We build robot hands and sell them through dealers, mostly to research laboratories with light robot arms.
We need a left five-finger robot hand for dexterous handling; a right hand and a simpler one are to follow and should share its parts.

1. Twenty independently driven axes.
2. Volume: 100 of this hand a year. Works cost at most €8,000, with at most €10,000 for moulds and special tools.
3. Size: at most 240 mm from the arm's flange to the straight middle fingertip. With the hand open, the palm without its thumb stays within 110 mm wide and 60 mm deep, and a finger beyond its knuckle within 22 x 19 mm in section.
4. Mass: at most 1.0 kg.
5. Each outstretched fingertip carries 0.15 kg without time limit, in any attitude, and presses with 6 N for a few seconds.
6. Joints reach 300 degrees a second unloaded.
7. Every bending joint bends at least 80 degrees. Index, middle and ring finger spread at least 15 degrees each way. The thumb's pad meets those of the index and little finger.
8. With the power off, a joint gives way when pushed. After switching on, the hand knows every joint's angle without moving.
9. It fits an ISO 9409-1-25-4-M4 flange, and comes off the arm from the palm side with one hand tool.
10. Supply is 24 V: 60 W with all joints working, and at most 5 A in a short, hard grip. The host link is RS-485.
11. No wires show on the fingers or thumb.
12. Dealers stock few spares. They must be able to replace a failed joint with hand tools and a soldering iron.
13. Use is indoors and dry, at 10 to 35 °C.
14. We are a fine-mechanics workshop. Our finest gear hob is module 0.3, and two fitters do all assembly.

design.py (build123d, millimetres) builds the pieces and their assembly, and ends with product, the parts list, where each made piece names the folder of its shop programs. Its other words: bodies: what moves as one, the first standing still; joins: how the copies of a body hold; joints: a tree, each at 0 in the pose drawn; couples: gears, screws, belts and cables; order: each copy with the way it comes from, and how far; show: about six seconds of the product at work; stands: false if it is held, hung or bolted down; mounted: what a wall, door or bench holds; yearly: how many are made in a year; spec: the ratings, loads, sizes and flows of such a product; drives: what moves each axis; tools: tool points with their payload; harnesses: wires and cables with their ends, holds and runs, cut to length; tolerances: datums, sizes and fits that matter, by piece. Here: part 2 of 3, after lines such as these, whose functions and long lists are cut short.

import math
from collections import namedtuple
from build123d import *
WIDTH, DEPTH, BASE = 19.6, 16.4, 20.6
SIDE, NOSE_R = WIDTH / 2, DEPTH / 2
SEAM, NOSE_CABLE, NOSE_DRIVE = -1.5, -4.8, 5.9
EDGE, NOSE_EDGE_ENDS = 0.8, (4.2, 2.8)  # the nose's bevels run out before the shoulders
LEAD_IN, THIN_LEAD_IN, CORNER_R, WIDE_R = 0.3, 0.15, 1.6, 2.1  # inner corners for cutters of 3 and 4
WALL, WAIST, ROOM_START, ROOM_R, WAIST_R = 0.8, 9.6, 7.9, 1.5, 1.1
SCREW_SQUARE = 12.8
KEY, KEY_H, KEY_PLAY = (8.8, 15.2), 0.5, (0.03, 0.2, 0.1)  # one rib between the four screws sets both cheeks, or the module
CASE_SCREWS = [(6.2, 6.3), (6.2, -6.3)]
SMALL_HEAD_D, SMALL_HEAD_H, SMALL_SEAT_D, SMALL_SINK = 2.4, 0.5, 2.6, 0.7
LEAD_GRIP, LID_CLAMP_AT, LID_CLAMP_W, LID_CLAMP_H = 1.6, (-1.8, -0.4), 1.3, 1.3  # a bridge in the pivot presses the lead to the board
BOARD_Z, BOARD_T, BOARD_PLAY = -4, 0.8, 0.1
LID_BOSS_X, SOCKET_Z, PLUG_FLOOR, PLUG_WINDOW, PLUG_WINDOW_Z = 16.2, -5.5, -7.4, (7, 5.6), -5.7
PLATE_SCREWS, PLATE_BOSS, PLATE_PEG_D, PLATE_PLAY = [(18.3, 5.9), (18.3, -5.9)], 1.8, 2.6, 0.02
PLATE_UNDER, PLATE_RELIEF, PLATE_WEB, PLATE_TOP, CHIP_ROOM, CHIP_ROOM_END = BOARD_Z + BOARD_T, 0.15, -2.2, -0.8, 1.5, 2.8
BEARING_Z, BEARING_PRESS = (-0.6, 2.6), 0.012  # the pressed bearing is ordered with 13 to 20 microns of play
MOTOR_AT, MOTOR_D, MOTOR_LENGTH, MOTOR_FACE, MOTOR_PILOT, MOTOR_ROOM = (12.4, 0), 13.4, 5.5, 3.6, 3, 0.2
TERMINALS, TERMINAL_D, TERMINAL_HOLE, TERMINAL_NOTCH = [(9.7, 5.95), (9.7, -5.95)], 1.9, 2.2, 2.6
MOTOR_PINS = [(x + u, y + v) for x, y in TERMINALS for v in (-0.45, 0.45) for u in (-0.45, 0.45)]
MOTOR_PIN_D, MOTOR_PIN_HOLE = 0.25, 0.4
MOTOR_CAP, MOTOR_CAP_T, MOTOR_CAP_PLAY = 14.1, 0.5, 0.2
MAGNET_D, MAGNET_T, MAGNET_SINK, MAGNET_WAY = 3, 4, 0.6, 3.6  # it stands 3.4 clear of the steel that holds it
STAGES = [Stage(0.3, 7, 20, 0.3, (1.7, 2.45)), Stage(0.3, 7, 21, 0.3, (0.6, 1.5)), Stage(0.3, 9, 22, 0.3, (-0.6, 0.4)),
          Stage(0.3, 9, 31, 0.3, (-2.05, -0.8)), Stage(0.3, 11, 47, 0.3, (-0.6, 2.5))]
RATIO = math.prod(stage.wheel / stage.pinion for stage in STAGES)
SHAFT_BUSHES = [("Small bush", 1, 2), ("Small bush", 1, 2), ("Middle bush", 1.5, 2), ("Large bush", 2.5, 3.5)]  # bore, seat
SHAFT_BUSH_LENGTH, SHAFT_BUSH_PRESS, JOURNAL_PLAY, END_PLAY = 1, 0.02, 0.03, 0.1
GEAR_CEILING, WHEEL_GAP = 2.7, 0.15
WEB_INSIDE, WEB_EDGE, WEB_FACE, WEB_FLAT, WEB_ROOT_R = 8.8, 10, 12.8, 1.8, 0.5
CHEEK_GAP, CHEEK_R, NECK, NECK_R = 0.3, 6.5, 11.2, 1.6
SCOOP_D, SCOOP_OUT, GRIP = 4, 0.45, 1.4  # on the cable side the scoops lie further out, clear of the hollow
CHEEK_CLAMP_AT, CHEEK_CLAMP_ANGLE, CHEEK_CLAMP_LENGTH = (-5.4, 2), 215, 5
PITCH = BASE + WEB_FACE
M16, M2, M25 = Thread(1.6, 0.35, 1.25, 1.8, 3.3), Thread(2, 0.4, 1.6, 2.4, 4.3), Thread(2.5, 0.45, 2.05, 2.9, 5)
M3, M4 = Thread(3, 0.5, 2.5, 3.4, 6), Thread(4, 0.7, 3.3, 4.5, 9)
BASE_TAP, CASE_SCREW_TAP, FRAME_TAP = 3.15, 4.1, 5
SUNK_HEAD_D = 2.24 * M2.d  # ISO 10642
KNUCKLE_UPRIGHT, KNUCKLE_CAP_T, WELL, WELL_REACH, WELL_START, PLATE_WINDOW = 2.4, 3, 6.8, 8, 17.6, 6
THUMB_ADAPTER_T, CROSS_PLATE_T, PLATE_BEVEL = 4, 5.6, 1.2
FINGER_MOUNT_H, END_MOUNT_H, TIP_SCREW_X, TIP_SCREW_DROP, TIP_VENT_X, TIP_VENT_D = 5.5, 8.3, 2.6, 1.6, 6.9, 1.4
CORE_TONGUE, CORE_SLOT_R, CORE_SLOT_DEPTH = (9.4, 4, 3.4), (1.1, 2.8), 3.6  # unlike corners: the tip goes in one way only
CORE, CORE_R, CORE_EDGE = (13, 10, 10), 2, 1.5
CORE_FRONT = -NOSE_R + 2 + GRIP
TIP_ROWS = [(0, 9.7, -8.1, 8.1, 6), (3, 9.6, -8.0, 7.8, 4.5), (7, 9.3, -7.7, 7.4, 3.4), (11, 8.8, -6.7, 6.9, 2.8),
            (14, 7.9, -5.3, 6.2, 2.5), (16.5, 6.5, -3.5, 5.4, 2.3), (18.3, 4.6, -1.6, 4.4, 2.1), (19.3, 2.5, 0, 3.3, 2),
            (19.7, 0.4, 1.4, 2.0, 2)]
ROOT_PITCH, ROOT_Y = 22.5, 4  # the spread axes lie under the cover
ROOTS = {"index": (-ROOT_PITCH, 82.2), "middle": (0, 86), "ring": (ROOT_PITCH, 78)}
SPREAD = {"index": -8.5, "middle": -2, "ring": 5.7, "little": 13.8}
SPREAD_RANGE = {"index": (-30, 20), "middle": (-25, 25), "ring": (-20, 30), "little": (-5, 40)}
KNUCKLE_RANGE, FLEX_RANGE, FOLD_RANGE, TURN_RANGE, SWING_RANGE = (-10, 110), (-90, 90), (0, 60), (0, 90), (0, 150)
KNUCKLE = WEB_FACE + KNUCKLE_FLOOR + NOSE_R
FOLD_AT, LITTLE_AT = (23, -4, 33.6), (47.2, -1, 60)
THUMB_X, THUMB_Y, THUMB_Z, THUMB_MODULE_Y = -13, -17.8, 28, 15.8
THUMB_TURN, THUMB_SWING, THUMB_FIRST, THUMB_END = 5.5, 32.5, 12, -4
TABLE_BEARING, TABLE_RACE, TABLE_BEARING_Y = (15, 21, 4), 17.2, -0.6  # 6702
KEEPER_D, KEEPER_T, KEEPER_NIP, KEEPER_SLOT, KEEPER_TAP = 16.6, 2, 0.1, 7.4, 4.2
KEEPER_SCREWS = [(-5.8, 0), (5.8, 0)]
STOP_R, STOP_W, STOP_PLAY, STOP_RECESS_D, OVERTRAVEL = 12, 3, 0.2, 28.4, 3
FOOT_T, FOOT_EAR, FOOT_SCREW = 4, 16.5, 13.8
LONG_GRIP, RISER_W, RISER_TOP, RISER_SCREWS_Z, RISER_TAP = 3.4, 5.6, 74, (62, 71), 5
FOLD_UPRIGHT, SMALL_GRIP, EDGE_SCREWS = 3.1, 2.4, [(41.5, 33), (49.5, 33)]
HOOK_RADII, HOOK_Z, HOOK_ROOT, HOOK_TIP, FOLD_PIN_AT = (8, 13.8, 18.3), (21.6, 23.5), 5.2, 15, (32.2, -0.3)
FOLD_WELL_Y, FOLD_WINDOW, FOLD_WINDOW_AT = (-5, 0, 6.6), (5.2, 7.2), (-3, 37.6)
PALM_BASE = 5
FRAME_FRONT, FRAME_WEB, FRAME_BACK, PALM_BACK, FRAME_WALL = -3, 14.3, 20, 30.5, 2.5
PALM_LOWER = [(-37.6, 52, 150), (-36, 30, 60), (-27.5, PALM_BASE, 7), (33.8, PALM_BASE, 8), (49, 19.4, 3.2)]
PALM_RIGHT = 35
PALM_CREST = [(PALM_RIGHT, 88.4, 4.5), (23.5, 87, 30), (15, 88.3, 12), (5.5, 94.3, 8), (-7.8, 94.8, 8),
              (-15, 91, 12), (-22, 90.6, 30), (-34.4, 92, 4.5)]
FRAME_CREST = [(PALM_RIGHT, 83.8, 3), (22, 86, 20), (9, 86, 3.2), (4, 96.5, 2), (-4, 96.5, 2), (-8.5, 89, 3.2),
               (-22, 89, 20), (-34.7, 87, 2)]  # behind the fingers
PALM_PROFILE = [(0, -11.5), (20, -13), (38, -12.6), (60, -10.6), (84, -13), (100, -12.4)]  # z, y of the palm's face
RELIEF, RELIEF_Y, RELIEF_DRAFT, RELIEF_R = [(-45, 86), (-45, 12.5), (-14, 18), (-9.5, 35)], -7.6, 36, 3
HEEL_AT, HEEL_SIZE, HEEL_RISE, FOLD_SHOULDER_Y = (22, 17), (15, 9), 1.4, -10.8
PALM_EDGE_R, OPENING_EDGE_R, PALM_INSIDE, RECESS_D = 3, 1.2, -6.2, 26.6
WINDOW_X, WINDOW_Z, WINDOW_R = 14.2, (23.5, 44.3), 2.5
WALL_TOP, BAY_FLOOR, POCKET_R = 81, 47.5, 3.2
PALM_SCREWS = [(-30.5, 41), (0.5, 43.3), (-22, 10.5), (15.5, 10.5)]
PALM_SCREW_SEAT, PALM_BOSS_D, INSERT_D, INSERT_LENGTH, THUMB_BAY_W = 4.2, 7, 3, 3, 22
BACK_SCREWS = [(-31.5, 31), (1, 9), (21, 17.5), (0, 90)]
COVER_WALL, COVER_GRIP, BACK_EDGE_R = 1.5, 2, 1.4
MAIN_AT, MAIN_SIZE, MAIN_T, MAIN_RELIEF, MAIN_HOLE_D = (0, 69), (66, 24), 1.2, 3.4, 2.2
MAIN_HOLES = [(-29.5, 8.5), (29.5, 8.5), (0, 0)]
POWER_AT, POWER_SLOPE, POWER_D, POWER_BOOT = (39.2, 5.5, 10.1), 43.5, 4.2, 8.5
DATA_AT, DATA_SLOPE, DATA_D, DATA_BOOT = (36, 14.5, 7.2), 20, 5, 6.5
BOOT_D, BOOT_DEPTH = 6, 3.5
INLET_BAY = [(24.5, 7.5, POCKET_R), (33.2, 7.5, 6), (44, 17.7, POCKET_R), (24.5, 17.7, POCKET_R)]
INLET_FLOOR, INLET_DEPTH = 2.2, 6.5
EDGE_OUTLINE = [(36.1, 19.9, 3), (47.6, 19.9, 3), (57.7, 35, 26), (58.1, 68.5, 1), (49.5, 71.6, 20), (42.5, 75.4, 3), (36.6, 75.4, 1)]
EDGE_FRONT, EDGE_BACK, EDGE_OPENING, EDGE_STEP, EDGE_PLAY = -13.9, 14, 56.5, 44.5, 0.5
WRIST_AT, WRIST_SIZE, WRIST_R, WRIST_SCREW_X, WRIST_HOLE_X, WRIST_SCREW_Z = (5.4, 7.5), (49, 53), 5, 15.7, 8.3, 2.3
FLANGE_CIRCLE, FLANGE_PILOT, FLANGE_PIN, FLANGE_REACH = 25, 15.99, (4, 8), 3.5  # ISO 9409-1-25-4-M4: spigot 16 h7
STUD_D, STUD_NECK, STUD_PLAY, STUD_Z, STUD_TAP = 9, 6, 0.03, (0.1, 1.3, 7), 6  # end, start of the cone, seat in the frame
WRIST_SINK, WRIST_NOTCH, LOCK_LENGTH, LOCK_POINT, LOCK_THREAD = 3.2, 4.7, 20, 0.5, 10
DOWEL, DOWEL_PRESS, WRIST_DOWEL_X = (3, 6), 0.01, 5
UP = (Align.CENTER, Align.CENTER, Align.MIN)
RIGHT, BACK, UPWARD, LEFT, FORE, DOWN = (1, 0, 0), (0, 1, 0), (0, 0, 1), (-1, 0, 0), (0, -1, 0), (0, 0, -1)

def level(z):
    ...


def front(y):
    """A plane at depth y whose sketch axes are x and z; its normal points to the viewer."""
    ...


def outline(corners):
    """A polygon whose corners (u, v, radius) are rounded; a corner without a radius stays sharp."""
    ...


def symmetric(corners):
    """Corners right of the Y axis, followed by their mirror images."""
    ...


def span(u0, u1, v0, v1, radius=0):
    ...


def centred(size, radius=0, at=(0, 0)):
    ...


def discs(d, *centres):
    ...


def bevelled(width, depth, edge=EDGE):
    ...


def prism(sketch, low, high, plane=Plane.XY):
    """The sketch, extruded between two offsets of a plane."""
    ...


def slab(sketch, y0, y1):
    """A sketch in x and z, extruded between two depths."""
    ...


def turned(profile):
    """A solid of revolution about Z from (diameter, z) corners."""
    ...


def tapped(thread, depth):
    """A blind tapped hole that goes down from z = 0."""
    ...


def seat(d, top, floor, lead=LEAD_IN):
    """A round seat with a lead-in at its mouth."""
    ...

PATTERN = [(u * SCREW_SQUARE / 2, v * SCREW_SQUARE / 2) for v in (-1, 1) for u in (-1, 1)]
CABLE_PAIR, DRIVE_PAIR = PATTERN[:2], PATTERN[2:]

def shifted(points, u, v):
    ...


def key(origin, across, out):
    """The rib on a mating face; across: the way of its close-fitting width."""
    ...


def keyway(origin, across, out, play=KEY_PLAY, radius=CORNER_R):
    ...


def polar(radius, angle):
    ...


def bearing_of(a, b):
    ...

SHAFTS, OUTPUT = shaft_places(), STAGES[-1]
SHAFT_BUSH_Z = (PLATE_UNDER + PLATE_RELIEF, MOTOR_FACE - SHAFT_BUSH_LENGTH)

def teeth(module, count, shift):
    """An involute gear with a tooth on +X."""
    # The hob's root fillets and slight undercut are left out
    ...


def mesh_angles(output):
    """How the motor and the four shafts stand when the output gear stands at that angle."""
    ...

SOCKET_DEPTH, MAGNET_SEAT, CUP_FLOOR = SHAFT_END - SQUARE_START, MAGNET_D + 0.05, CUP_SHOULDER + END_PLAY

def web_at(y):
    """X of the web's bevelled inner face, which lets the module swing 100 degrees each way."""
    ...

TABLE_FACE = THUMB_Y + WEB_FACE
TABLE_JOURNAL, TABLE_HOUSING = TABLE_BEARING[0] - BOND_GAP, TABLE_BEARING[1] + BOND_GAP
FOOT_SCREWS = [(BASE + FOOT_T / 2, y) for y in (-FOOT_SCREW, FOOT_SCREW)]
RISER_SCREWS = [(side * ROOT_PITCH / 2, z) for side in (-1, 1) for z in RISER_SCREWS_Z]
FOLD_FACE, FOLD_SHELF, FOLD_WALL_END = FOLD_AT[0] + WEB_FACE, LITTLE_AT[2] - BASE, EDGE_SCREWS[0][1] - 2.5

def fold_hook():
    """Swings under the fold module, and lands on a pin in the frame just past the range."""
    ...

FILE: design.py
def make_fold_bracket():
    """Carries the little finger's spread module and the edge cover on the fold fork."""
    (x, y, _), (_, fold_y, fold_z) = LITTLE_AT, FOLD_AT
    under, back = FOLD_SHELF - SMALL_GRIP, EDGE_BACK - COVER_WALL
    start, (near, bend, far) = FOLD_FACE + FOLD_UPRIGHT + 0.2, FOLD_WELL_Y
    well = [(start, near, CORNER_R), (x + WELL / 2, near, CORNER_R), (x + WELL / 2, far, CORNER_R),
            (x - WELL / 2, far, CORNER_R), (x - WELL / 2, bend, 1), (start, bend, CORNER_R)]
    with BuildPart() as bracket:
        add(prism(centred((DEPTH, WIDTH - 2), 0, (fold_y, fold_z)), FOLD_FACE, FOLD_FACE + FOLD_UPRIGHT, Plane.YZ))
        add(prism(span(FOLD_FACE, x + NOSE_R, fold_y - NOSE_R, back), under, FOLD_SHELF))
        add(slab(span(FOLD_FACE + FOLD_UPRIGHT, EDGE_SCREWS[1][0] + 2.5, FOLD_WALL_END, under), y + SIDE, back))
        add(prism(span(FOLD_FACE, FOLD_FACE + FOLD_UPRIGHT, fold_y + HOOK_ROOT, back), HOOK_Z[0], under))
        add(prism(fold_hook() & span(0, FOLD_FACE, fold_y, FRAME_BACK), *HOOK_Z))
        fillet(bracket.edges().filter_by(Axis.Z).sort_by_distance((FOLD_FACE + FOLD_UPRIGHT, y + SIDE, under - 1))[0], WIDE_R)
        add(key((FOLD_FACE, fold_y, fold_z), BACK, LEFT))
        add(keyway((x, y, FOLD_SHELF), RIGHT, UPWARD), mode=Mode.SUBTRACT)
        add(prism(outline(well), under, FOLD_SHELF), mode=Mode.SUBTRACT)
        add(prism(centred(FOLD_WINDOW, CORNER_R, FOLD_WINDOW_AT), FOLD_FACE - KEY_H, FOLD_FACE + FOLD_UPRIGHT + 2, Plane.YZ), mode=Mode.SUBTRACT)
        add(prism(discs(M16.clear, *shifted(PATTERN, x, y)), under, FOLD_SHELF), mode=Mode.SUBTRACT)
        add(prism(discs(M16.d, *shifted(PATTERN, fold_y, fold_z)), FOLD_FACE, FOLD_FACE + FOLD_UPRIGHT, Plane.YZ), mode=Mode.SUBTRACT)
        add(slab(discs(M2.d, *EDGE_SCREWS), y + SIDE, back), mode=Mode.SUBTRACT)
    return bracket.part


# ---------------------------------------------------------------- fingertips: z = 0 is the mount's top, -Y the pad

TIP_SCREWS = [(side * TIP_SCREW_X, -TIP_SCREW_DROP) for side in (-1, 1)]
TIP_VENTS = [(side * TIP_VENT_X, -TIP_SCREW_DROP + 0.2) for side in (-1, 1)]
TONGUE_AT = (0, CORE_FRONT + CORE_TONGUE[1] / 2)


def tip_tongue(play=0.0):
    half, (near, far) = (CORE_TONGUE[0] + play) / 2, CORE_SLOT_R
    return outline(symmetric([(half, CORE_FRONT, near), (half, CORE_FRONT + CORE_TONGUE[1] + play, far)]))


def tip_mount(height):
    with BuildPart(mode=Mode.PRIVATE) as mount:
        add(prism(bevelled(WIDTH, DEPTH), -height, 0))
        add(prism(tip_tongue(0.1), -CORE_SLOT_DEPTH, 0), mode=Mode.SUBTRACT)
        add(slab(discs(M16.clear, *TIP_SCREWS), -NOSE_R, TONGUE_AT[1]), mode=Mode.SUBTRACT)
        for x, z in TIP_SCREWS:
            add(slab(span(x - 1.7, x + 1.7, z - 1.7, 3, 1.6), -NOSE_R, CORE_FRONT - GRIP), mode=Mode.SUBTRACT)
        add(slab(discs(TIP_VENT_D, *TIP_VENTS), -NOSE_R, -SCREW_SQUARE / 2), mode=Mode.SUBTRACT)
    return mount.part


def make_finger_tip_mount():
    with BuildPart() as mount:
        add(tip_mount(FINGER_MOUNT_H))
        add(key((0, 0, -FINGER_MOUNT_H), BACK, DOWN))
        with Locations(*[Pos(x, y, -FINGER_MOUNT_H) * Rot(180, 0, 0) for x, y in PATTERN]):
            add(tapped(M16, BASE_TAP), mode=Mode.SUBTRACT)
    return mount.part


def make_end_tip_mount():
    with BuildPart() as mount:
        add(tip_mount(END_MOUNT_H))
        add(keyway((0, 0, -END_MOUNT_H), BACK, DOWN), mode=Mode.SUBTRACT)
        add(prism(discs(M16.clear, *PATTERN), -END_MOUNT_H, 0), mode=Mode.SUBTRACT)
        add(prism(discs(SMALL_SEAT_D, *PATTERN), SMALL_GRIP - END_MOUNT_H, 0), mode=Mode.SUBTRACT)
    return mount.part


CORE_KEYS, CORE_KEY_D = [(-3, 5), (3, 5)], 3  # the silicone keys through these


def make_fingertip_core():
    with BuildPart() as core:
        add(prism(centred(CORE[:2], CORE_R), 0, CORE[2]))
        chamfer(core.edges().group_by(Axis.Z)[-1], CORE_EDGE)
        add(prism(tip_tongue(), -CORE_TONGUE[2], 0))
        chamfer(core.edges().group_by(Axis.Z)[0], LEAD_IN)
        add(slab(discs(M16.d, *TIP_SCREWS), -NOSE_R, NOSE_R), mode=Mode.SUBTRACT)
        add(slab(discs(CORE_KEY_D, *CORE_KEYS), -NOSE_R, NOSE_R), mode=Mode.SUBTRACT)
    return core.part


def tip_body():
    sections = []
    for z, half, pad, back, fullness in TIP_ROWS:
        rays = [polar(1, 11.25 * k) for k in range(32)]
        sizes = [(abs(u) ** fullness + abs(v) ** fullness) ** (-1 / fullness) for u, v in rays]
        points = [(half * u * s, (pad + back + (back - pad) * v * s) / 2, z) for (u, v), s in zip(rays, sizes)]
        sections.append(Wire([Edge.make_spline(points, periodic=True, parameters=list(range(33)))]))
    return Solid.make_loft(sections)


def make_fingertip():
    with BuildPart() as tip:
        add(tip_body())
        add(make_fingertip_core(), mode=Mode.SUBTRACT)
    return tip.part


# ---------------------------------------------------------------- palm

def smooth(t):
    t = min(max(t, 0), 1)
    return t * t * (3 - 2 * t)


def palm_y(x, z):
    """The palm's face: a ridge under the fingers, a hollow and a heel."""
    (z0, y0), (z1, y1) = next(pair for pair in zip(PALM_PROFILE, PALM_PROFILE[1:]) if z <= pair[1][0])
    y = y0 + (y1 - y0) * smooth((z - z0) / (z1 - z0))
    y -= HEEL_RISE * math.exp(-((x - HEEL_AT[0]) / HEEL_SIZE[0]) ** 2 - ((z - HEEL_AT[1]) / HEEL_SIZE[1]) ** 2)
    return y + (FOLD_SHOULDER_Y - y) * smooth((x - FOLD_AT[0]) / 11) * smooth((WALL_TOP + 4 - z) / 8)


def thumb_relief():
    """The wedge that is sunk into the palm where the thumb sweeps."""
    with BuildPart(mode=Mode.PRIVATE) as wedge:
        extrude(front(RELIEF_Y) * outline(RELIEF), 8, taper=-RELIEF_DRAFT)
        fillet(wedge.edges().group_by(Axis.Y)[-1], RELIEF_R)
    return wedge.part


def palm_outline(crest, inset=0.0):
    with BuildSketch(mode=Mode.PRIVATE) as sketch:
        add(outline([*PALM_LOWER, (PALM_RIGHT, PALM_LOWER[-1][1], 3.4), *crest]))
        if inset:
            offset(amount=-inset)
    return sketch.sketch


def make_palm_cover():
    face = Face.make_surface_from_array_of_points([[(x, palm_y(x, z), z) for x in range(-44, 55, 2)] for z in range(0, 101, 2)], tol=0.03)
    with BuildPart() as cover:
        add(slab(palm_outline(PALM_CREST), -20, FRAME_FRONT))
        add(Solid.extrude(face, (0, -15, 0)), mode=Mode.SUBTRACT)
        fillet(cover.faces().sort_by(Axis.Y)[0].edges(), PALM_EDGE_R)
        for opening in (discs(RECESS_D, (THUMB_X, THUMB_Z)), span(WINDOW_X, 50, *WINDOW_Z, WINDOW_R)):
            add(slab(opening, -20, 0), mode=Mode.SUBTRACT)
            fillet([edge for edge in cover.edges(Select.NEW) if edge.center().Y < RELIEF_Y], OPENING_EDGE_R)
        add(thumb_relief(), mode=Mode.SUBTRACT)
        with BuildSketch(front(FRAME_FRONT)):
            add(palm_outline(PALM_CREST, FRAME_WALL))
            add(span(-50, 50, WALL_TOP, 100))
            add(discs(PALM_BOSS_D, *PALM_SCREWS), mode=Mode.SUBTRACT)
        extrude(amount=FRAME_FRONT - PALM_INSIDE, mode=Mode.SUBTRACT)
        add(slab(discs(INSERT_D, *PALM_SCREWS), FRAME_FRONT - INSERT_LENGTH - M2.pitch, FRAME_FRONT), mode=Mode.SUBTRACT)
    return cover.part


THUMB_AT = (THUMB_X, THUMB_Z)
THUMB_BAY = TABLE_BEARING_Y + TABLE_BEARING[2]
FOOT_TAPS = shifted(FOOT_SCREWS, *THUMB_AT)
MAIN_TAPS = shifted(MAIN_HOLES, *MAIN_AT)
FOLD_HOLES = shifted(PATTERN, FOLD_AT[0], FOLD_AT[2])
STUDS, WRIST_DOWEL = [(side * WRIST_SCREW_X, 0) for side in (-1, 1)], (WRIST_DOWEL_X, 0)
DOWEL_FLOOR, FOLD_BAY_FLOOR = PALM_BASE + DOWEL[1] / 2 + 0.5, HOOK_Z[0] - 0.4
RISER_SEAT = FRAME_WEB + 2
POWER_INLET, DATA_INLET = Pos(*POWER_AT) * Rot(0, 180 - POWER_SLOPE, 0), Pos(*DATA_AT) * Rot(0, 180 - DATA_SLOPE, 0)


def turntable_recess():
    """Round, with the stop lug on its thumb side."""
    with BuildSketch(mode=Mode.PRIVATE) as sketch:
        Circle(STOP_RECESS_D / 2)
        with Locations((-STOP_R - 2, 0)):
            SlotCenterToCenter(4, STOP_W, mode=Mode.SUBTRACT)
        fillet(sketch.vertices().group_by(Axis.X)[0], WAIST_R)
    return sketch.sketch


def index_stop():
    """The index finger's fork just past its range: the frame's side wall ends there, as its stop."""
    fork = [(0, 0), (-NECK / 2 - END_PLAY, 0), (-NECK / 2 - END_PLAY, -web_at(NECK / 2 + END_PLAY), NECK_R), (-DEPTH, -web_at(DEPTH)), (0, DEPTH)]
    return Pos(*ROOTS["index"]) * Rot(0, 0, OVERTRAVEL - SPREAD_RANGE["index"][0]) * outline(fork)


def make_palm_frame():
    inside = PALM_RIGHT - FRAME_WALL
    with BuildPart() as frame:
        add(slab(palm_outline(FRAME_CREST), FRAME_FRONT, FRAME_BACK))
        # From the front: bays for the spread modules and the fold module.
        add(slab(span(-inside, inside, BAY_FLOOR, 100, POCKET_R), FRAME_FRONT, FRAME_WEB), mode=Mode.SUBTRACT)
        add(slab(span(-inside, 50, WALL_TOP, 100), FRAME_FRONT, FRAME_WEB), mode=Mode.SUBTRACT)
        add(slab(index_stop(), FRAME_FRONT, FRAME_WEB), mode=Mode.SUBTRACT)
        add(slab(span(WINDOW_X - 0.4, 50, FOLD_BAY_FLOOR, WINDOW_Z[1] + 0.4, POCKET_R), FRAME_FRONT, FOLD_AT[1] + BASE), mode=Mode.SUBTRACT)
        add(keyway((FOLD_AT[0], FOLD_AT[1] + BASE, FOLD_AT[2]), RIGHT, FORE), mode=Mode.SUBTRACT)
        add(slab(Pos(*THUMB_AT) * turntable_recess(), FRAME_FRONT, TABLE_BEARING_Y - WALL), mode=Mode.SUBTRACT)
        # From the back: thumb bay with its bearing seat, cable inlet, relief under the main board.
        with BuildSketch(front(FRAME_BACK)):
            add(discs(RECESS_D, THUMB_AT))
            add(span(THUMB_X, THUMB_X + BASE + FOOT_T + 1, THUMB_Z - THUMB_BAY_W / 2, THUMB_Z + THUMB_BAY_W / 2, POCKET_R))
        extrude(amount=FRAME_BACK - THUMB_BAY, mode=Mode.SUBTRACT)
        add(Pos(THUMB_X, 0, THUMB_Z) * Rot(-90, 0, 0) * seat(TABLE_HOUSING, THUMB_BAY, TABLE_BEARING_Y), mode=Mode.SUBTRACT)
        add(slab(discs(TABLE_BEARING[1] - 2 * WALL, THUMB_AT), FRAME_FRONT, THUMB_BAY), mode=Mode.SUBTRACT)
        add(slab(outline(INLET_BAY), INLET_FLOOR, FRAME_BACK), mode=Mode.SUBTRACT)
        with BuildSketch(front(FRAME_BACK)):
            half = [(inside, BAY_FLOOR + 3, POCKET_R), (inside, WALL_TOP - 11, POCKET_R), (inside - 10, WALL_TOP - 1, POCKET_R)]
            add(outline(symmetric(half)))
            add(discs(5, MAIN_TAPS[2]), mode=Mode.SUBTRACT)
        extrude(amount=MAIN_RELIEF, mode=Mode.SUBTRACT)
        # Ways for the leads.
        add(slab(span(-inside, inside - 7, BAY_FLOOR, BAY_FLOOR + 8.5, POCKET_R), FRAME_WEB, FRAME_BACK), mode=Mode.SUBTRACT)
        add(slab(centred(PLUG_WINDOW, WIDE_R, (FOLD_AT[0], FOLD_AT[2] - PLUG_WINDOW_Z)), FRAME_WEB, FRAME_BACK), mode=Mode.SUBTRACT)
        for inlet in (POWER_INLET, DATA_INLET):
            add(inlet * turned([(0, 6), (BOOT_D, 6), (BOOT_D, -INLET_DEPTH), (0, -INLET_DEPTH - 0.3 * BOOT_D)]), mode=Mode.SUBTRACT)
        # Screw holes.
        add(slab(discs(M16.clear, *FOLD_HOLES), FRAME_WEB, FRAME_BACK), mode=Mode.SUBTRACT)
        for thread, places, floor in ((M25, RISER_SCREWS, RISER_SEAT), (M2, PALM_SCREWS, PALM_SCREW_SEAT)):
            add(slab(discs(thread.clear, *places), FRAME_FRONT, FRAME_BACK), mode=Mode.SUBTRACT)
            add(slab(discs(thread.seat, *places), floor, FRAME_BACK), mode=Mode.SUBTRACT)
        add(slab(discs(M2.d, *MAIN_TAPS, *BACK_SCREWS[3:]), FRAME_WEB, FRAME_BACK), mode=Mode.SUBTRACT)
        with Locations(*[Pos(x, FRAME_BACK, z) * Rot(-90, 0, 0) for x, z in FOOT_TAPS + BACK_SCREWS[:3]]):
            add(tapped(M2, FRAME_TAP), mode=Mode.SUBTRACT)
        # From below: the pull studs, the wrist's dowel and the fold's stop pin.
        add(prism(discs(STUD_NECK, *shifted(STUDS, *WRIST_AT)), PALM_BASE, STUD_Z[2]), mode=Mode.SUBTRACT)
        with Locations(*[Pos(*at, STUD_Z[2]) * Rot(180, 0, 0) for at in shifted(STUDS, *WRIST_AT)]):
            add(tapped(M3, STUD_TAP), mode=Mode.SUBTRACT)
        add(prism(discs(DOWEL[0] - DOWEL_PRESS, *shifted([WRIST_DOWEL], *WRIST_AT)), PALM_BASE, DOWEL_FLOOR), mode=Mode.SUBTRACT)
        add(prism(discs(DOWEL[0] - DOWEL_PRESS, FOLD_PIN_AT), PALM_BASE, FOLD_BAY_FLOOR), mode=Mode.SUBTRACT)
    return frame.part


def make_back_cover():
    with BuildPart() as cover:
        add(slab(palm_outline(FRAME_CREST), FRAME_BACK, PALM_BACK))
        fillet(cover.edges().group_by(Axis.Y)[-1], BACK_EDGE_R)
        add(slab(palm_outline(FRAME_CREST, COVER_WALL), FRAME_BACK, PALM_BACK - COVER_WALL), mode=Mode.SUBTRACT)
        add(slab(discs(M2.seat + 2.4, *BACK_SCREWS), FRAME_BACK, PALM_BACK - COVER_WALL))
        add(slab(discs(M2.clear, *BACK_SCREWS), FRAME_BACK, PALM_BACK), mode=Mode.SUBTRACT)
        add(slab(discs(M2.seat, *BACK_SCREWS), FRAME_BACK + COVER_GRIP, PALM_BACK), mode=Mode.SUBTRACT)
    return cover.part


def make_edge_cover():
    """Thin round the fold bracket; above that its walls close in on the spread module, and open where the finger swings out."""
    inner, near = (EDGE_FRONT + COVER_WALL, EDGE_BACK - COVER_WALL), [LITTLE_AT[1] + side * (SIDE + EDGE_PLAY) for side in (-1, 1)]
    with BuildPart() as hollow:
        with BuildSketch(front(inner[1])):
            add(outline([(30, EDGE_OUTLINE[0][1]), *EDGE_OUTLINE[1:3], EDGE_OUTLINE[3][:2], (30, EDGE_OUTLINE[3][1])]))
            offset(amount=-COVER_WALL)
        extrude(amount=inner[1] - inner[0])
        section = [(inner[0], 0), (inner[0], EDGE_STEP), (near[0], EDGE_STEP + 3), (near[0], 80),
                   (near[1], 80), (near[1], EDGE_STEP - 1), (inner[1], EDGE_STEP - 4), (inner[1], 0)]
        add(prism(outline(section), 30, 60, Plane.YZ), mode=Mode.INTERSECT)
    with BuildPart() as cover:
        add(slab(outline(EDGE_OUTLINE), EDGE_FRONT, EDGE_BACK))
        fillet(cover.edges().group_by(Axis.Y)[0] + cover.edges().group_by(Axis.Y)[-1], EDGE)
        add(hollow.part, mode=Mode.SUBTRACT)
        add(prism(span(*near, EDGE_OPENING, 85, 3), 30, 60, Plane.YZ), mode=Mode.SUBTRACT)
        with Locations(*[Pos(x, EDGE_BACK, z) * Rot(-90, 0, 0) for x, z in EDGE_SCREWS]):
            CounterSinkHole(M2.clear / 2, SUNK_HEAD_D / 2, 2 * COVER_WALL, counter_sink_angle=90)
    return cover.part


FLANGE_HOLES = [polar(FLANGE_CIRCLE / 2, 45 + 90 * k) for k in range(4)]
FLANGE_PIN_AT = (0, FLANGE_CIRCLE / 2)
WRIST_FRONT = -WRIST_SIZE[1] / 2
WRIST_SCREWS = [(x, WRIST_SCREW_Z) for x, _ in STUDS]
WRIST_HOLES = [(side * WRIST_HOLE_X, PALM_BASE / 2) for side in (-1, 1)]
STUD_HEAD, STUD_SHANK, STUD_SUNK_D = STUD_D - STUD_PLAY, STUD_NECK - STUD_PLAY, 2.24 * M3.d
STUD_CONE_TOP = STUD_Z[1] + (STUD_D - STUD_NECK) / 2
STUD_PROFILE = [(0, STUD_Z[0]), (STUD_HEAD - 2 * LEAD_IN, STUD_Z[0]), (STUD_HEAD, STUD_Z[0] + LEAD_IN), (STUD_HEAD, STUD_Z[1]),
                (STUD_SHANK, STUD_CONE_TOP), (STUD_SHANK, STUD_Z[2] - LEAD_IN), (STUD_SHANK - 2 * LEAD_IN, STUD_Z[2]), (0, STUD_Z[2])]
LOCK_TIP = STUD_SHANK / 2 + STUD_CONE_TOP - WRIST_SCREW_Z + LOCK_POINT / 2


def make_pull_stud():
    """Screwed under the frame. A lock screw's point rides on its cone and draws the hand down on the wrist plate."""
    with BuildPart() as stud:
        add(turned(STUD_PROFILE))
        with Locations(Pos(0, 0, STUD_Z[0]) * Rot(180, 0, 0)):
            CounterSinkHole(M3.clear / 2, STUD_SUNK_D / 2, counter_sink_angle=90)
    return stud.part


def make_wrist_plate():
    """Stays on the arm's flange, ISO 9409-1-25-4-M4, set by its spigot and pin. The frame's dowel lets the hand on one way only."""
    with BuildPart() as plate:
        add(prism(centred(WRIST_SIZE, WRIST_R), 0, PALM_BASE))
        add(prism(discs(FLANGE_PILOT), -FLANGE_REACH, 0))
        chamfer(plate.edges().group_by(Axis.Z)[0], LEAD_IN)
        for at in STUDS:
            add(Pos(*at) * seat(STUD_D, PALM_BASE, 0), mode=Mode.SUBTRACT)
        for d, at in ((FLANGE_PIN[0] - DOWEL_PRESS, FLANGE_PIN_AT), (DOWEL[0] + 2 * END_PLAY, WRIST_DOWEL)):
            add(prism(discs(d, at), -FLANGE_REACH, PALM_BASE), mode=Mode.SUBTRACT)
        with Locations(level(PALM_BASE)), Locations(*FLANGE_HOLES):
            CounterSinkHole(M4.clear / 2, M4.seat / 2, PALM_BASE, counter_sink_angle=90)
        for x, z in WRIST_SCREWS:
            with BuildSketch(front(WRIST_FRONT + WRIST_SINK)), Locations((x, 0)):
                SlotCenterToCenter(2 * z, WRIST_NOTCH, rotation=90)
            extrude(amount=WRIST_SINK, mode=Mode.SUBTRACT)
        add(slab(discs(M25.clear, *WRIST_SCREWS), WRIST_FRONT, -LOCK_THREAD), mode=Mode.SUBTRACT)
        add(slab(discs(M25.d, *WRIST_SCREWS), -LOCK_THREAD, 0), mode=Mode.SUBTRACT)
        with Locations(front(WRIST_FRONT)), Locations(*WRIST_HOLES):
            add(tapped(M3, FRAME_TAP), mode=Mode.SUBTRACT)
    return plate.part


def make_main_board():
    with BuildPart() as board:
        add(prism(centred(MAIN_SIZE, 1), 0, MAIN_T))
        add(prism(discs(MAIN_HOLE_D, *MAIN_HOLES), 0, MAIN_T), mode=Mode.SUBTRACT)
    return board.part


# ---------------------------------------------------------------- bought parts

MOTOR_TOP, MOTOR_BASE_T, STATOR_D, BELL_T, MOTOR_SHAFT_D = MOTOR_FACE + MOTOR_LENGTH, 0.5, 11, 0.4, 1

def make_motor_stator():
    terminals, pins = (shifted(places, -MOTOR_AT[0], -MOTOR_AT[1]) for places in (TERMINALS, MOTOR_PINS))
    with BuildPart() as stator:
        add(prism(discs(MOTOR_D), MOTOR_FACE, MOTOR_FACE + MOTOR_BASE_T))
        add(prism(discs(STATOR_D), MOTOR_FACE, MOTOR_TOP - BELL_T - 0.15))
        add(prism(discs(MOTOR_PILOT - 0.02), GEAR_CEILING + END_PLAY, MOTOR_FACE))
        add(prism(discs(TERMINAL_D, *terminals), PLATE_UNDER + 0.3, MOTOR_FACE + MOTOR_BASE_T))
        add(prism(discs(MOTOR_PIN_D, *pins), BOARD_Z - 0.6, MOTOR_FACE))
        add(prism(discs(MOTOR_SHAFT_D + 0.03), GEAR_CEILING, MOTOR_TOP), mode=Mode.SUBTRACT)
    return stator.part


def make_motor_rotor():
    stage = STAGES[0]
    with BuildPart() as rotor:
        add(prism(discs(MOTOR_D), MOTOR_FACE + 2 * MOTOR_BASE_T, MOTOR_TOP))
        add(prism(discs(STATOR_D + 0.4), MOTOR_FACE, MOTOR_TOP - BELL_T), mode=Mode.SUBTRACT)
        add(prism(discs(MOTOR_SHAFT_D), stage.face[1], MOTOR_TOP))
        add(prism(teeth(stage.module, stage.pinion, stage.shift), stage.face[0], GEAR_CEILING - END_PLAY))
    return rotor.part


def ring(bore, outside, width):
    with BuildPart() as part:
        Cylinder(outside / 2, width, align=UP)
        Hole(bore / 2)
    return part.part


def shaft_bush(bore, seat_d):
    return ring(bore, seat_d + SHAFT_BUSH_PRESS, SHAFT_BUSH_LENGTH)


def make_magnet():
    with BuildPart() as magnet:
        Cylinder(MAGNET_D / 2, MAGNET_T, align=UP)
    return magnet.part


def make_insert():
    with BuildPart() as insert:
        Cylinder(INSERT_D / 2, INSERT_LENGTH, align=(Align.CENTER, Align.CENTER, Align.MAX))
        Hole(M2.d / 2)
    return insert.part


def dowel(d, length):
    with BuildPart() as part:
        Cylinder(d / 2, length, align=UP)
        chamfer(part.edges().filter_by(GeomType.CIRCLE), d / 10)
    return part.part


def screw(d, length, head_d, head_h, hexagon, point_d=None):
    end = point_d or 0.76 * d
    with BuildPart() as part:
        add(turned([(0, -length), (end, -length), (d, (d - end) / 2 - length), (d, 0), (head_d, 0), (head_d, 0.9 * head_h),
                    (head_d - 0.2 * head_h, head_h), (0, head_h)]))
        with BuildSketch(level(head_h)):
            RegularPolygon(hexagon / 2, 6, major_radius=False)
        extrude(amount=-0.55 * head_h, mode=Mode.SUBTRACT)
    return part.part


def sunk_screw(d, length, head_d, hexagon):
    with BuildPart() as part:
        add(turned([(0, -length), (0.76 * d, -length), (d, 0.12 * d - length), (d, (d - head_d) / 2), (head_d, 0), (0, 0)]))
        with BuildSketch():
            RegularPolygon(hexagon / 2, 6, major_radius=False)
        extrude(amount=-0.4 * d, mode=Mode.SUBTRACT)
    return part.part


def boot(cable_d, length):
    with BuildPart() as part:
        add(turned([(cable_d, -BOOT_DEPTH), (BOOT_D - 0.05, -BOOT_DEPTH), (BOOT_D - 0.05, length - 2),
                    (BOOT_D - 0.5, length), (cable_d, length)]))
    return part.part


# ---------------------------------------------------------------- where each copy goes, what moves it, and when it is fitted

PLACES, BODIES, MODULES, MODULE_STEPS, CABLE_CHEEKS, PIVOT_BUSHES = {}, {"palm": []}, {}, {}, {}, {}
JOINS, JOINTS, GEAR_JOINTS, COUPLES, DRIVES, TOOLS = [], [], [], [], [], []
# The motor has 40 ohm, or 1.9 mNm per root watt: it loses 0.6 W at its rated 1.4 mNm, and 5.2 W for seconds at its peak of 4.3.
# A thermistor in the winding lets the joint's controller cut the current back from 80 C.
MOTOR_RPM, MOTOR_NM_PER_AMP, RATED_AMPS, PEAK_AMPS, EFFICIENCY = 19100, 0.012, 0.12, 0.36, 0.6  # estimates
JOINT_NM_PER_AMP = MOTOR_NM_PER_AMP * RATIO * EFFICIENCY
RATED, PEAK, SPEED = round(RATED_AMPS * JOINT_NM_PER_AMP, 2), round(PEAK_AMPS * JOINT_NM_PER_AMP, 1), round(6 * MOTOR_RPM / RATIO)
TIP_LOAD = 0.15
FORK_SCREW, LONG_SCREW, SMALL_SCREW, ADAPTER_SCREW, PLATE_SCREW = (
    f"{use} screw, thread lock" for use in ("Fork", "Base", "Case", "Adapter", "Plate"))
CAP_HEADS, LOW_HEADS = {FORK_SCREW: 4, LONG_SCREW: 6, ADAPTER_SCREW: 8}, {SMALL_SCREW: 5, PLATE_SCREW: 6}  # lengths
Module = namedtuple("Module", "name at fork body output_body board lid output")
ORDINALS = ("First", "Second", "Third", "Fourth")
HAND, FLANGE = Location(), Pos(0, 0, FLANGE_REACH)  # the hand's sizes count from the flange's face, above the spigot


def put(piece, at, body):
    PLACES.setdefault(piece, []).append(FLANGE * at)
    BODIES.setdefault(body, []).append(copy := f"{piece}-{len(PLACES[piece])}")
    return copy


def frame_at(origin, x_dir, z_dir):
    return Plane(origin, x_dir, z_dir).location


def point(at, *local):
    return [round(v, 4) for v in (FLANGE * at * Pos(*local)).position]


def way(at, *local):
    return [round(v, 6) for v in (at * Pos(*local)).position - at.position]


def step(copies, at, *local, travel=15):
    return {"put": copies, "from": way(at, *local), "travel": travel}


def group(name, steps):
    return {"group": name, "steps": steps}


def screws(piece, at, places, body):
    """Screws on the plane of at, their heads toward its +Z."""
    return step([put(piece, at * Pos(*p), body) for p in places], at, 0, 0, 1, travel=12)


def across(at, x):
    """The plane square to a module's length, looking toward its base."""
    return at * Plane.YZ.offset(x).location


def module(name, at, fork, on, moves, angle, limits, sense=1, rides=False):
    """One joint: the module at `at`, its output turned to `fork`. rides: the case is on the link that moves."""
    body, output_body = (moves, on) if rides else (on, moves)
    angles = mesh_angles(bearing_of((0, 0), way(at.inverse() * fork, 1, 0, 0)))
    shafts = [at * Pos(*centre) * Rot(0, 0, turn) for centre, turn in zip(SHAFTS, angles)]
    names = [f"{name} rotor", *(f"{name} {ordinal.lower()} shaft" for ordinal in ORDINALS)]
    plate, stator = put("Gear plate", at, body), put("Motor stator", at * Pos(*MOTOR_AT), body)
    pinions = [put(*one) for one in zip(("Motor rotor", *(f"{ordinal} pinion" for ordinal in ORDINALS)), shafts, names)]
    wheels = [put(*one) for one in zip((*(f"{ordinal} wheel" for ordinal in ORDINALS), "Output gear"), shafts[1:], names[1:] + [output_body])]
    output, magnet = wheels[-1], put("Encoder magnet", fork * Pos(0, 0, CUP_FLOOR + MAGNET_SINK - MAGNET_T), output_body)
    cup = [put(f"Cup bearing {which} ring", at * Pos(0, 0, BEARING_Z[0]), link) for which, link in (("outer", output_body), ("inner", body))]
    nose = [put(f"Bearing {which} ring", at * Pos(0, 0, BEARING_Z[1]), link) for which, link in (("outer", body), ("inner", output_body))]
    bushes = [[put(piece, at * Pos(*centre, z), body) for (piece, _, _), centre in zip(SHAFT_BUSHES, SHAFTS[1:])] for z in SHAFT_BUSH_Z]
    case, lid, board = put("Gear case", at, body), put("Case lid", at, body), put("Joint board", at * Pos(0, 0, BOARD_Z), body)
    cap = put("Motor cap", at * Pos(*MOTOR_AT, SIDE - MOTOR_CAP_T), body)

    # Epoxy holds motor and magnet, silicone the cap, and a retaining compound the outer bearing's rings.
    JOINS.extend([[stator, case, "glue"], [stator, board, "solder"], [cap, case, "glue"], [magnet, output, "glue"]])
    JOINS.extend([*pair, "glue"] for pair in zip(nose, (case, output)))
    JOINS.extend([*pair, "press"] for pair in (*zip(wheels, pinions[1:]), (cup[0], output)))
    JOINS.extend([one, holder, "press"] for four, holder in zip(bushes, (plate, case)) for one in four)
    JOINTS.append({"name": name, "type": "hinge", "on": on, "moves": moves, "at": point(at, 0, 0, 0), "axis": way(at, 0, 0, sense),
                   "range": [round(limit - angle, 1) for limit in limits]})
    DRIVES.append({"joint": name, "by": [stator, pinions[0]], "rated": RATED, "peak": PEAK, "speed": SPEED, "brake": False})
    for k, stage in reversed(list(enumerate(STAGES))):
        ratio = -stage.wheel / stage.pinion * ((-sense if rides else sense) if stage is OUTPUT else 1)
        GEAR_JOINTS.append({"name": names[k], "type": "hinge", "on": body, "moves": names[k],
                            "at": point(at, *SHAFTS[k], GEAR_CEILING), "axis": way(at, 0, 0, 1)})
        COUPLES.append({"follows": names[k], "drive": (names + [name])[k + 1], "ratio": ratio, "between": [pinions[k], wheels[k]]})

    def gearbox(*on_base):
        """The steps that fill the gear case. on_base: what is screwed to it first."""
        steps = [{"put": [case]}, *on_base, step(bushes[1], at, 0, 0, -1),
                 group(f"{name} output", [{"put": [output]}, step(cup, at, 0, 0, -1), step(nose, at, 0, 0, 1), step([magnet], at, 0, 0, -1)]),
                 step([f"@{name} output"], at, 0, 0, -1), step([stator, pinions[0]], at, 0, 0, 1, travel=20), step([cap], at, 0, 0, 1)]
        for shaft, pinion, gear, side in zip(names[1:], pinions[1:], wheels, (1, 1, 1, -1)):
            steps += [group(shaft, [{"put": [pinion]}, step([gear], at, 0, 0, side)]), step([f"@{shaft}"], at, 0, 0, -1)]
        return steps + [group(f"{name} plate", [{"put": [plate]}, step(bushes[0], at, 0, 0, 1)]), step([f"@{name} plate"], at, 0, 0, -1),
                        step([board], at, 0, 0, -1), screws(PLATE_SCREW, at * Pos(0, 0, BOARD_Z) * Rot(180, 0, 0), PLATE_SCREWS, body)]

    MODULE_STEPS[name] = gearbox, screws(SMALL_SCREW, at * Pos(0, 0, NOSE_CABLE + SMALL_SINK) * Rot(180, 0, 0), CASE_SCREWS, body)
    return Module(name, at, fork, body, output_body, board, lid, output)


def closed(m):
    """The steps that build a module with nothing on its base."""
    gearbox, case_screws = MODULE_STEPS[m.name]
    return [*gearbox(), step([m.lid], m.at, 0, 0, -1), case_screws]


def drive_cheek(m, fastener=FORK_SCREW):
    """The steps that screw the driven half of a fork to what lies behind its web."""
    copy = put("Drive cheek", m.fork, m.output_body)
    JOINS.append([copy, m.output, "glue"])  # the square carries the torque, and retaining compound fills its play
    return [step([copy], m.fork, 1, 0, 0), screws(fastener, across(m.fork, GRIP - WEB_FACE), DRIVE_PAIR, m.output_body)]


def other_cheek(m, fastener=FORK_SCREW, piece="Cable cheek"):
    """The fork's other half, and the steps of its screws, which are laid into their scoops from the side."""
    CABLE_CHEEKS[m.name], lift = put(piece, m.fork, m.output_body), CAP_HEADS[fastener] + 2 * END_PLAY
    fixing = screws(fastener, across(m.fork, GRIP - WEB_FACE), CABLE_PAIR, m.output_body)
    return CABLE_CHEEKS[m.name], [{"put": [one], "path": [way(m.fork, lift, 0, 0), way(m.fork, 0, y, 0)]} for one, (y, _) in zip(fixing["put"], CABLE_PAIR)]


def bush(m):
    PIVOT_BUSHES[m.name] = put("Pivot bush", m.at, m.body)
    return step([PIVOT_BUSHES[m.name]], m.at, 0, 0, -1)


def cable_cheek(m, fastener=FORK_SCREW, piece="Cable cheek"):
    """Closes a fork round a finished module. A straight driver reaches each screw with the module swung square to the other side."""
    copy, fixing = other_cheek(m, fastener, piece)
    return [bush(m), step([copy], m.fork, 0, 0, -1), *fixing]


def fold_fork(m):
    """The cable cheek goes on with its screws lying in their scoops. They are drawn back while the bracket comes, and then driven as on any fork."""
    copy, fixing = other_cheek(m)
    drawn_back = {one["put"][0]: way(m.fork, CAP_HEADS[FORK_SCREW] - GRIP + END_PLAY, 0, 0) for one in fixing}
    return [bush(m), group("fold cheek", [{"put": [copy]}, *fixing]), step(["@fold cheek"], m.fork, 0, 0, -1),
            group("fold fork", [{"put": [put("Fold bracket", HAND, m.output_body)]}, *drive_cheek(m)]),
            step(["@fold fork"], m.fork, 0, 0, 1, travel=25) | {"aside": drawn_back}]


def next_link(held, m):
    """Builds module m, whose base carries the fork round `held`: each case half comes from its side with its cheek."""
    (gearbox, case_screws), (copy, fixing) = MODULE_STEPS[m.name], other_cheek(held)
    return [bush(held), group(f"{m.name} drive side", gearbox(*drive_cheek(held))),
            step([f"@{m.name} drive side"], m.at, 0, 0, 1, travel=20),
            group(f"{m.name} lid", [{"put": [m.lid]}, step([copy], m.at, 1, 0, 0), *fixing]),
            step([f"@{m.name} lid"], m.at, 0, 0, -1, travel=20), case_screws]


def fingertip(name, at, body):
    core, tip = put("Fingertip core", at, body), put("Fingertip", at, body)
    JOINS.append([tip, core, "overmould"])
    TOOLS.append({"on": tip, "at": point(at, 0, TIP_ROWS[3][2], TIP_ROWS[3][0]), "payload_kg": TIP_LOAD})
    return [group(f"{name} pad", [{"put": [core]}, step([tip], at, 0, 0, 1)]), step([f"@{name} pad"], at, 0, 0, 1),
            screws(FORK_SCREW, at * front(CORE_FRONT - GRIP).location, TIP_SCREWS, body)]


def end_tip(m, pad):
    """Mount and tip on the base of the last module of thumb or little finger."""
    at = m.at * frame_at((BASE + END_MOUNT_H, 0, 0), (0, 0, pad), (1, 0, 0))
    return [step([put("End tip mount", at, m.body)], at, 0, 0, 1),
            screws(SMALL_SCREW, at * Pos(0, 0, SMALL_GRIP - END_MOUNT_H), PATTERN, m.body), *fingertip(m.name, at, m.body)]


def long_finger(name):
    x, z = ROOTS[name]
    finger = Pos(x, 0, z) * Rot(0, SPREAD[name], 0)
    links = ["palm", *(f"{name} {link}" for link in ("root", "first phalanx", "second phalanx", "tip"))]
    forks = [finger * frame_at((0, 0, KNUCKLE + k * PITCH), DOWN, RIGHT) for k in range(3)]
    spread = module(f"{name} spread", frame_at((x, ROOT_Y, z), DOWN, FORE), finger * frame_at((0, ROOT_Y, 0), DOWN, FORE),
                    *links[0:2], SPREAD[name], SPREAD_RANGE[name], sense=-1)
    knuckle = module(f"{name} knuckle", finger * frame_at((0, 0, KNUCKLE), BACK, RIGHT), forks[0], *links[1:3], 0, KNUCKLE_RANGE)
    middle = module(f"{name} middle joint", forks[1], forks[1], *links[2:4], 0, FLEX_RANGE)
    end = module(f"{name} end joint", forks[2], forks[2], *links[3:5], 0, FLEX_RANGE)
    MODULES[name] = [spread, knuckle, middle, end]
    root, tip = finger * Pos(0, 0, KNUCKLE), finger * Pos(0, 0, KNUCKLE + 2 * PITCH + WEB_FACE + FINGER_MOUNT_H)
    return group(name, [
        *closed(spread),
        group(f"{name} root", [{"put": [put("Knuckle bracket", root, links[1])]}, *drive_cheek(spread)]),
        step([f"@{name} root"], HAND, *FORE, travel=35), *cable_cheek(spread),
        group(f"{name} phalanges", [
            *closed(knuckle), *next_link(knuckle, middle), *next_link(middle, end),
            group(f"{name} tip", [{"put": [put("Finger tip mount", tip, links[4])]}, *drive_cheek(end)]),
            step([f"@{name} tip"], finger, *RIGHT, travel=20), *cable_cheek(end), *fingertip(name, tip, links[4])]),
        step([f"@{name} phalanges"], finger, *FORE, travel=30),
        step([put("Knuckle cap", root, links[1])], HAND, *BACK),
        screws(LONG_SCREW, root * Pos(0, BASE + LONG_GRIP, 0) * Rot(-90, 0, 0), PATTERN, links[1])])


def little_finger():
    finger = Pos(*LITTLE_AT) * Rot(0, SPREAD["little"], 0)
    links = ["palm", "palm edge", "little root", "little first phalanx", "little tip"]
    places = [finger * frame_at((0, 0, 2 * WEB_FACE + CROSS_PLATE_T + k * PITCH), UPWARD, RIGHT) for k in range(2)]
    fold = module("palm fold", frame_at(FOLD_AT, BACK, DOWN), frame_at(FOLD_AT, LEFT, DOWN), *links[0:2], 0, FOLD_RANGE)
    spread = module("little spread", frame_at(LITTLE_AT, DOWN, FORE), finger * frame_at((0, 0, 0), DOWN, FORE),
                    *links[1:3], SPREAD["little"], SPREAD_RANGE["little"], sense=-1)
    first = module("little first joint", places[0], places[0], *links[2:4], 0, FLEX_RANGE, rides=True)
    end = module("little end joint", places[1], places[1], *links[3:5], 0, FLEX_RANGE, rides=True)
    MODULES["little"] = [fold, spread, first, end]
    return group("little finger", [
        *closed(spread),
        group("little root", [{"put": [put("Cross plate", finger * frame_at((0, 0, WEB_FACE), LEFT, UPWARD), links[2])]},
                              *drive_cheek(spread), *drive_cheek(first)]),
        step(["@little root"], HAND, *FORE, travel=20), *cable_cheek(spread, piece="Stop cheek"),
        group("little phalanges", [*closed(end), *end_tip(end, 1), *next_link(end, first)]),
        step(["@little phalanges"], finger, *LEFT, travel=20), *cable_cheek(first),
        group("fold", [*closed(fold), *fold_fork(fold)]),
        step(["@fold"], HAND, *DOWN), screws(SMALL_SCREW, across(spread.at, BASE + SMALL_GRIP), PATTERN, links[1]),
        step([put("Edge cover", HAND, links[1])], HAND, *RIGHT, travel=30), from_behind("Edge screw", EDGE_BACK, EDGE_SCREWS, links[1])])


def from_behind(piece, y, places, body="palm"):
    return screws(piece, Pos(0, y, 0) * Rot(-90, 0, 0), [(x, -z) for x, z in places], body)


def thumb():
    """The thumb goes into its bearing from the front; keeper and turning module follow from behind."""
    links = ["palm", "thumb base", "thumb metacarpal", "thumb first phalanx", "thumb tip"]
    base = Pos(THUMB_X, 0, THUMB_Z) * Rot(0, THUMB_TURN, 0)
    swing_fork = base * frame_at((0, THUMB_Y, 0), FORE, UPWARD)
    swing_at = swing_fork * Rot(0, 0, THUMB_SWING - 90)
    first_fork = swing_at * Pos(PITCH + THUMB_ADAPTER_T, 0, 0) * Rot(90, 0, 0)
    end_fork = first_fork * Rot(0, 0, THUMB_FIRST) * Pos(PITCH, 0, 0)
    turn = module("thumb turn", frame_at((THUMB_X, THUMB_MODULE_Y, THUMB_Z), RIGHT, FORE), base * frame_at((0, THUMB_MODULE_Y, 0), RIGHT, FORE),
                  *links[0:2], THUMB_TURN, TURN_RANGE, sense=-1)
    swing = module("thumb swing", swing_at, swing_fork, *links[1:3], THUMB_SWING, SWING_RANGE, rides=True)
    first = module("thumb first joint", first_fork * Rot(0, 0, THUMB_FIRST), first_fork, *links[2:4], THUMB_FIRST, FLEX_RANGE, rides=True)
    end = module("thumb end joint", end_fork * Rot(0, 0, THUMB_END), end_fork, *links[3:5], THUMB_END, FLEX_RANGE, rides=True)
    MODULES["thumb"] = [turn, swing, first, end]
    table = put("Thumb turntable", base * Pos(0, TABLE_FACE, 0) * Rot(-90, 0, 0), links[1])
    rings = [put(f"Turntable bearing {which} ring", base * Pos(0, TABLE_BEARING_Y, 0) * Rot(-90, 0, 0), body)
             for which, body in zip(("outer", "inner"), links)]
    JOINS.extend([[rings[0], "Palm frame-1", "glue"], [table, turn.output, "glue"]])  # retaining compound
    keeper = base * Pos(0, THUMB_BAY, 0) * Rot(-90, 0, 0)
    digit = group("thumb", [
        *closed(swing), step([put("Thumb adapter", across(swing_at, BASE), links[2])], swing_at, 1, 0, 0),
        *drive_cheek(first, ADAPTER_SCREW),
        group("thumb phalanges", [*closed(end), *end_tip(end, 1), *next_link(end, first)]),
        step(["@thumb phalanges"], first_fork, 0, 0, -1, travel=20), *cable_cheek(first, ADAPTER_SCREW),
        group("thumb base", [{"put": [table]}, *drive_cheek(swing)]), step(["@thumb base"], swing_fork, 0, 0, 1, travel=25), *cable_cheek(swing)])
    return [step(rings, HAND, *BACK, travel=25), digit, step(["@thumb"], HAND, *FORE, travel=30),
            step([put("Turntable keeper", keeper, links[1])], HAND, *BACK, travel=25),
            screws(SMALL_SCREW, keeper * Pos(0, 0, KEEPER_T - SMALL_SINK), KEEPER_SCREWS, links[1]) | {"travel": 25},
            group("thumb drive", [*closed(turn), step([put("Thumb foot", turn.at, "palm")], HAND, *RIGHT),
                                  screws(SMALL_SCREW, across(turn.at, BASE + SMALL_GRIP), PATTERN, "palm")]),
            step(["@thumb drive"], HAND, *BACK, travel=25), from_behind("Palm screw", THUMB_MODULE_Y + SIDE, FOOT_TAPS)]


def hand():
    """The whole order of assembly."""
    frame, bar, cover = put("Palm frame", HAND, "palm"), put("Finger bar", HAND, "palm"), put("Palm cover", HAND, "palm")
    fingers = [{"put": [bar]}]
    for name in ROOTS:
        fingers += [long_finger(name), {"put": [f"@{name}"], "path": [[0, 0, 2 * KEY_H], [0, -40, 0]]},
                    screws(LONG_SCREW, across(MODULES[name][0].at, BASE + LONG_GRIP), PATTERN, "palm")]
    little, thumb_steps = little_finger(), thumb()
    boots = put("Power boot", POWER_INLET, "palm"), put("Data boot", DATA_INLET, "palm")
    inserts = from_behind("Insert", FRAME_FRONT, PALM_SCREWS)
    JOINS.extend([[copy, frame, "glue"] for copy in boots] + [[copy, cover, "press"] for copy in inserts["put"]])
    wrist = Pos(*WRIST_AT)
    plate, flange_pin = put("Wrist plate", wrist, "palm"), put("Flange pin", wrist * Pos(*FLANGE_PIN_AT, -FLANGE_REACH), "palm")
    dowels = [put("Dowel", at, "palm") for at in (wrist * Pos(*WRIST_DOWEL, DOWEL_FLOOR - DOWEL[1]), Pos(*FOLD_PIN_AT, HOOK_Z[1] - DOWEL[1]))]
    JOINS.extend([[flange_pin, plate, "press"], *([copy, frame, "press"] for copy in dowels)])
    return [
        {"put": [frame]}, step(dowels[:1], HAND, *DOWN), {"put": dowels[1:], "path": [[0, 0, DOWEL[1]], [0, -15, 0]]},
        step([put("Pull stud", wrist * Pos(*at), "palm") for at in STUDS], HAND, *DOWN),
        screws("Stud screw, thread lock", wrist * Pos(0, 0, STUD_Z[0]) * Rot(180, 0, 0), STUDS, "palm") | {"travel": 16},
        group("fingers", fingers), step(["@fingers"], HAND, *FORE, travel=35), from_behind("Bar screw, thread lock", RISER_SEAT, RISER_SCREWS),
        little, {"put": ["@little finger"], "path": [[0, -2 * KEY_H, 0], [40, 0, 0]]}, from_behind(LONG_SCREW, FRAME_BACK, FOLD_HOLES),
        group("palm cover", [{"put": [cover]}, inserts]), step(["@palm cover"], HAND, *FORE),
        from_behind("Palm screw", PALM_SCREW_SEAT, PALM_SCREWS) | {"travel": 30},
        *thumb_steps,
        step([boots[0]], POWER_INLET, 0, 0, 1), step([boots[1]], DATA_INLET, 0, 0, 1),
        step([put("Main board", MAIN_PLACE, "palm")], HAND, *BACK), from_behind("Cover screw", FRAME_BACK + MAIN_T, MAIN_TAPS),
        step([put("Back cover", HAND, "palm")], HAND, *BACK), from_behind("Cover screw", FRAME_BACK + COVER_GRIP, BACK_SCREWS) | {"travel": 16},
        group("wrist", [{"put": [plate]}, step([flange_pin], HAND, *DOWN)]), step(["@wrist"], HAND, *DOWN),
        screws("Wrist screw", wrist * front(-LOCK_TIP - LOCK_LENGTH).location, WRIST_SCREWS, "palm") | {"travel": 25}]


MAIN_PLACE = frame_at((MAIN_AT[0], FRAME_BACK, MAIN_AT[1]), LEFT, BACK)
ORDER = hand()


def make_way(name):
    """The other fingers, each spread fully away from this one."""
    fingers = list(SPREAD)
    return {f"{other} spread": round(SPREAD_RANGE[other][fingers.index(other) > fingers.index(name)] - SPREAD[other], 1)
            for other in fingers if other != name}


AFTER = {f"{name} spread": {"after": make_way(name)} for name in SPREAD}

# Rails and leads:
#   24 V from the host, whose stop circuit cuts it: "Power" to J1 of the main board, 6.3 A slow fuse. The hand takes 2.5 A
#   with every joint moving at rated torque, and 4.4 A with every joint holding its peak.
#   24 V to six digit sockets, each behind a 1.25 A slow fuse. Each digit's chain carries it, ground and the RS-485 pair.
#   A module takes 0.125 A at rated torque and speed. Its bridge limits the winding to 0.36 A, which is 0.22 A from the rail
#   in a grip: 0.88 A for four modules, on contacts of 1 A and wires of 1.4 A.
#   3.3 V: a converter on every board.
#   A motor's phases, Hall sensors and thermistor are pins in its joint board; the angle sensor is on that board. No brakes, no fan.
#   Host link, RS-485: "Data" to J2 of the main board.
BUS = [("+24V", "red"), ("GND", "black"), ("BUS_A", "yellow"), ("BUS_B", "white")]
MODULE_AMPS = 0.125
# A lead crosses its joint as a loop round the axis, between the clamp in the lid and the one in the cheek.
# Its four wires are twisted, two turns to the loop, so that it stays round in the clamps and no wire creeps through them.
PAD_LEAD, LOOP_LEAD, JOINT_LEAD = 2, 15.5, 7.3
LOOP_ANGLES, LOOP_RADII, LOOP_Z = (-160, 100), (2.3, 3.3), (BOARD_Z - LID_CLAMP_H / 2, -7.7, -7.3)
LENGTHS = {"index lead": 31, "middle lead": 34, "ring lead": 30, "little lead": 35, "thumb turn lead": 62, "thumb lead": 71,
           "palm edge lead": 28, "little root lead": 25, "thumb root lead": 18.5} | {f"{name} root lead": 34.5 for name in ROOTS}
HARNESSES = []


def in_hand(*places):
    return [point(HAND, *place) for place in places]


def socket(m):
    return {"board": m.board, "ref": "J1"}


def crossing(m, end):
    """The soldered end of a lead at a module's nose, its two clamps, and its way from that end to the cheek's clamp."""
    first, last = LOOP_ANGLES[0], LOOP_ANGLES[1] + bearing_of((0, 0), way(m.at.inverse() * m.fork, 1, 0, 0))
    count = round((last - first) / 60)
    loop = [point(m.at, *polar(LOOP_RADII[0] + t * (LOOP_RADII[1] - LOOP_RADII[0]), first + t * (last - first)),
                  LOOP_Z[0] + min(1, 1.25 * t) * (LOOP_Z[1] - LOOP_Z[0])) for t in ((k + 1) / count for k in range(count))]
    holds = {f"{end} lid": {"by": m.lid, "at": point(m.at, *LID_CLAMP_AT, LOOP_Z[0]), "along": way(m.at, 0, -1, 0)},
             f"{end} cheek": {"by": CABLE_CHEEKS[m.name], "at": point(m.fork, *CHEEK_CLAMP_AT, LOOP_Z[2]),
                              "along": way(m.fork, *polar(1, CHEEK_CLAMP_ANGLE), 0)}}
    pads = {"board": m.board, "ref": "J2", "by": "solder", "out": way(m.at, -0.5, -1, -0.4)}
    return pads, holds, [[end], [PAD_LEAD], [f"{end} lid"], [LOOP_LEAD, *loop], [f"{end} cheek"]]


def lead(name, start, end, points, modules, after, rail="+24V", cover="twisted"):
    """start and end: a socket, or the module at whose nose the lead is soldered."""
    wires = [[rail if pin == 1 else net, f"a.{pin}", f"b.{pin}", f"AWG30 PTFE flex {colour}", MODULE_AMPS * modules if pin < 3 else 0.03]
             for pin, (net, colour) in enumerate(BUS, 1)]
    (a, a_holds, out), (b, b_holds, back) = (crossing(one, letter) if isinstance(one, Module) else (one, {}, [[letter]])
                                             for one, letter in ((start, "a"), (end, "b")))
    legs = [*out, [LENGTHS.get(name, JOINT_LEAD), *points], *([leg[0], *leg[:0:-1]] for leg in back[::-1])]
    via = [item for leg in legs for item in leg]
    HARNESSES.append({"name": name, "after": after, "ends": {"a": a, "b": b}, "holds": a_holds | b_holds, "wires": wires,
                      "runs": [{"via": via, "cover": cover}]})
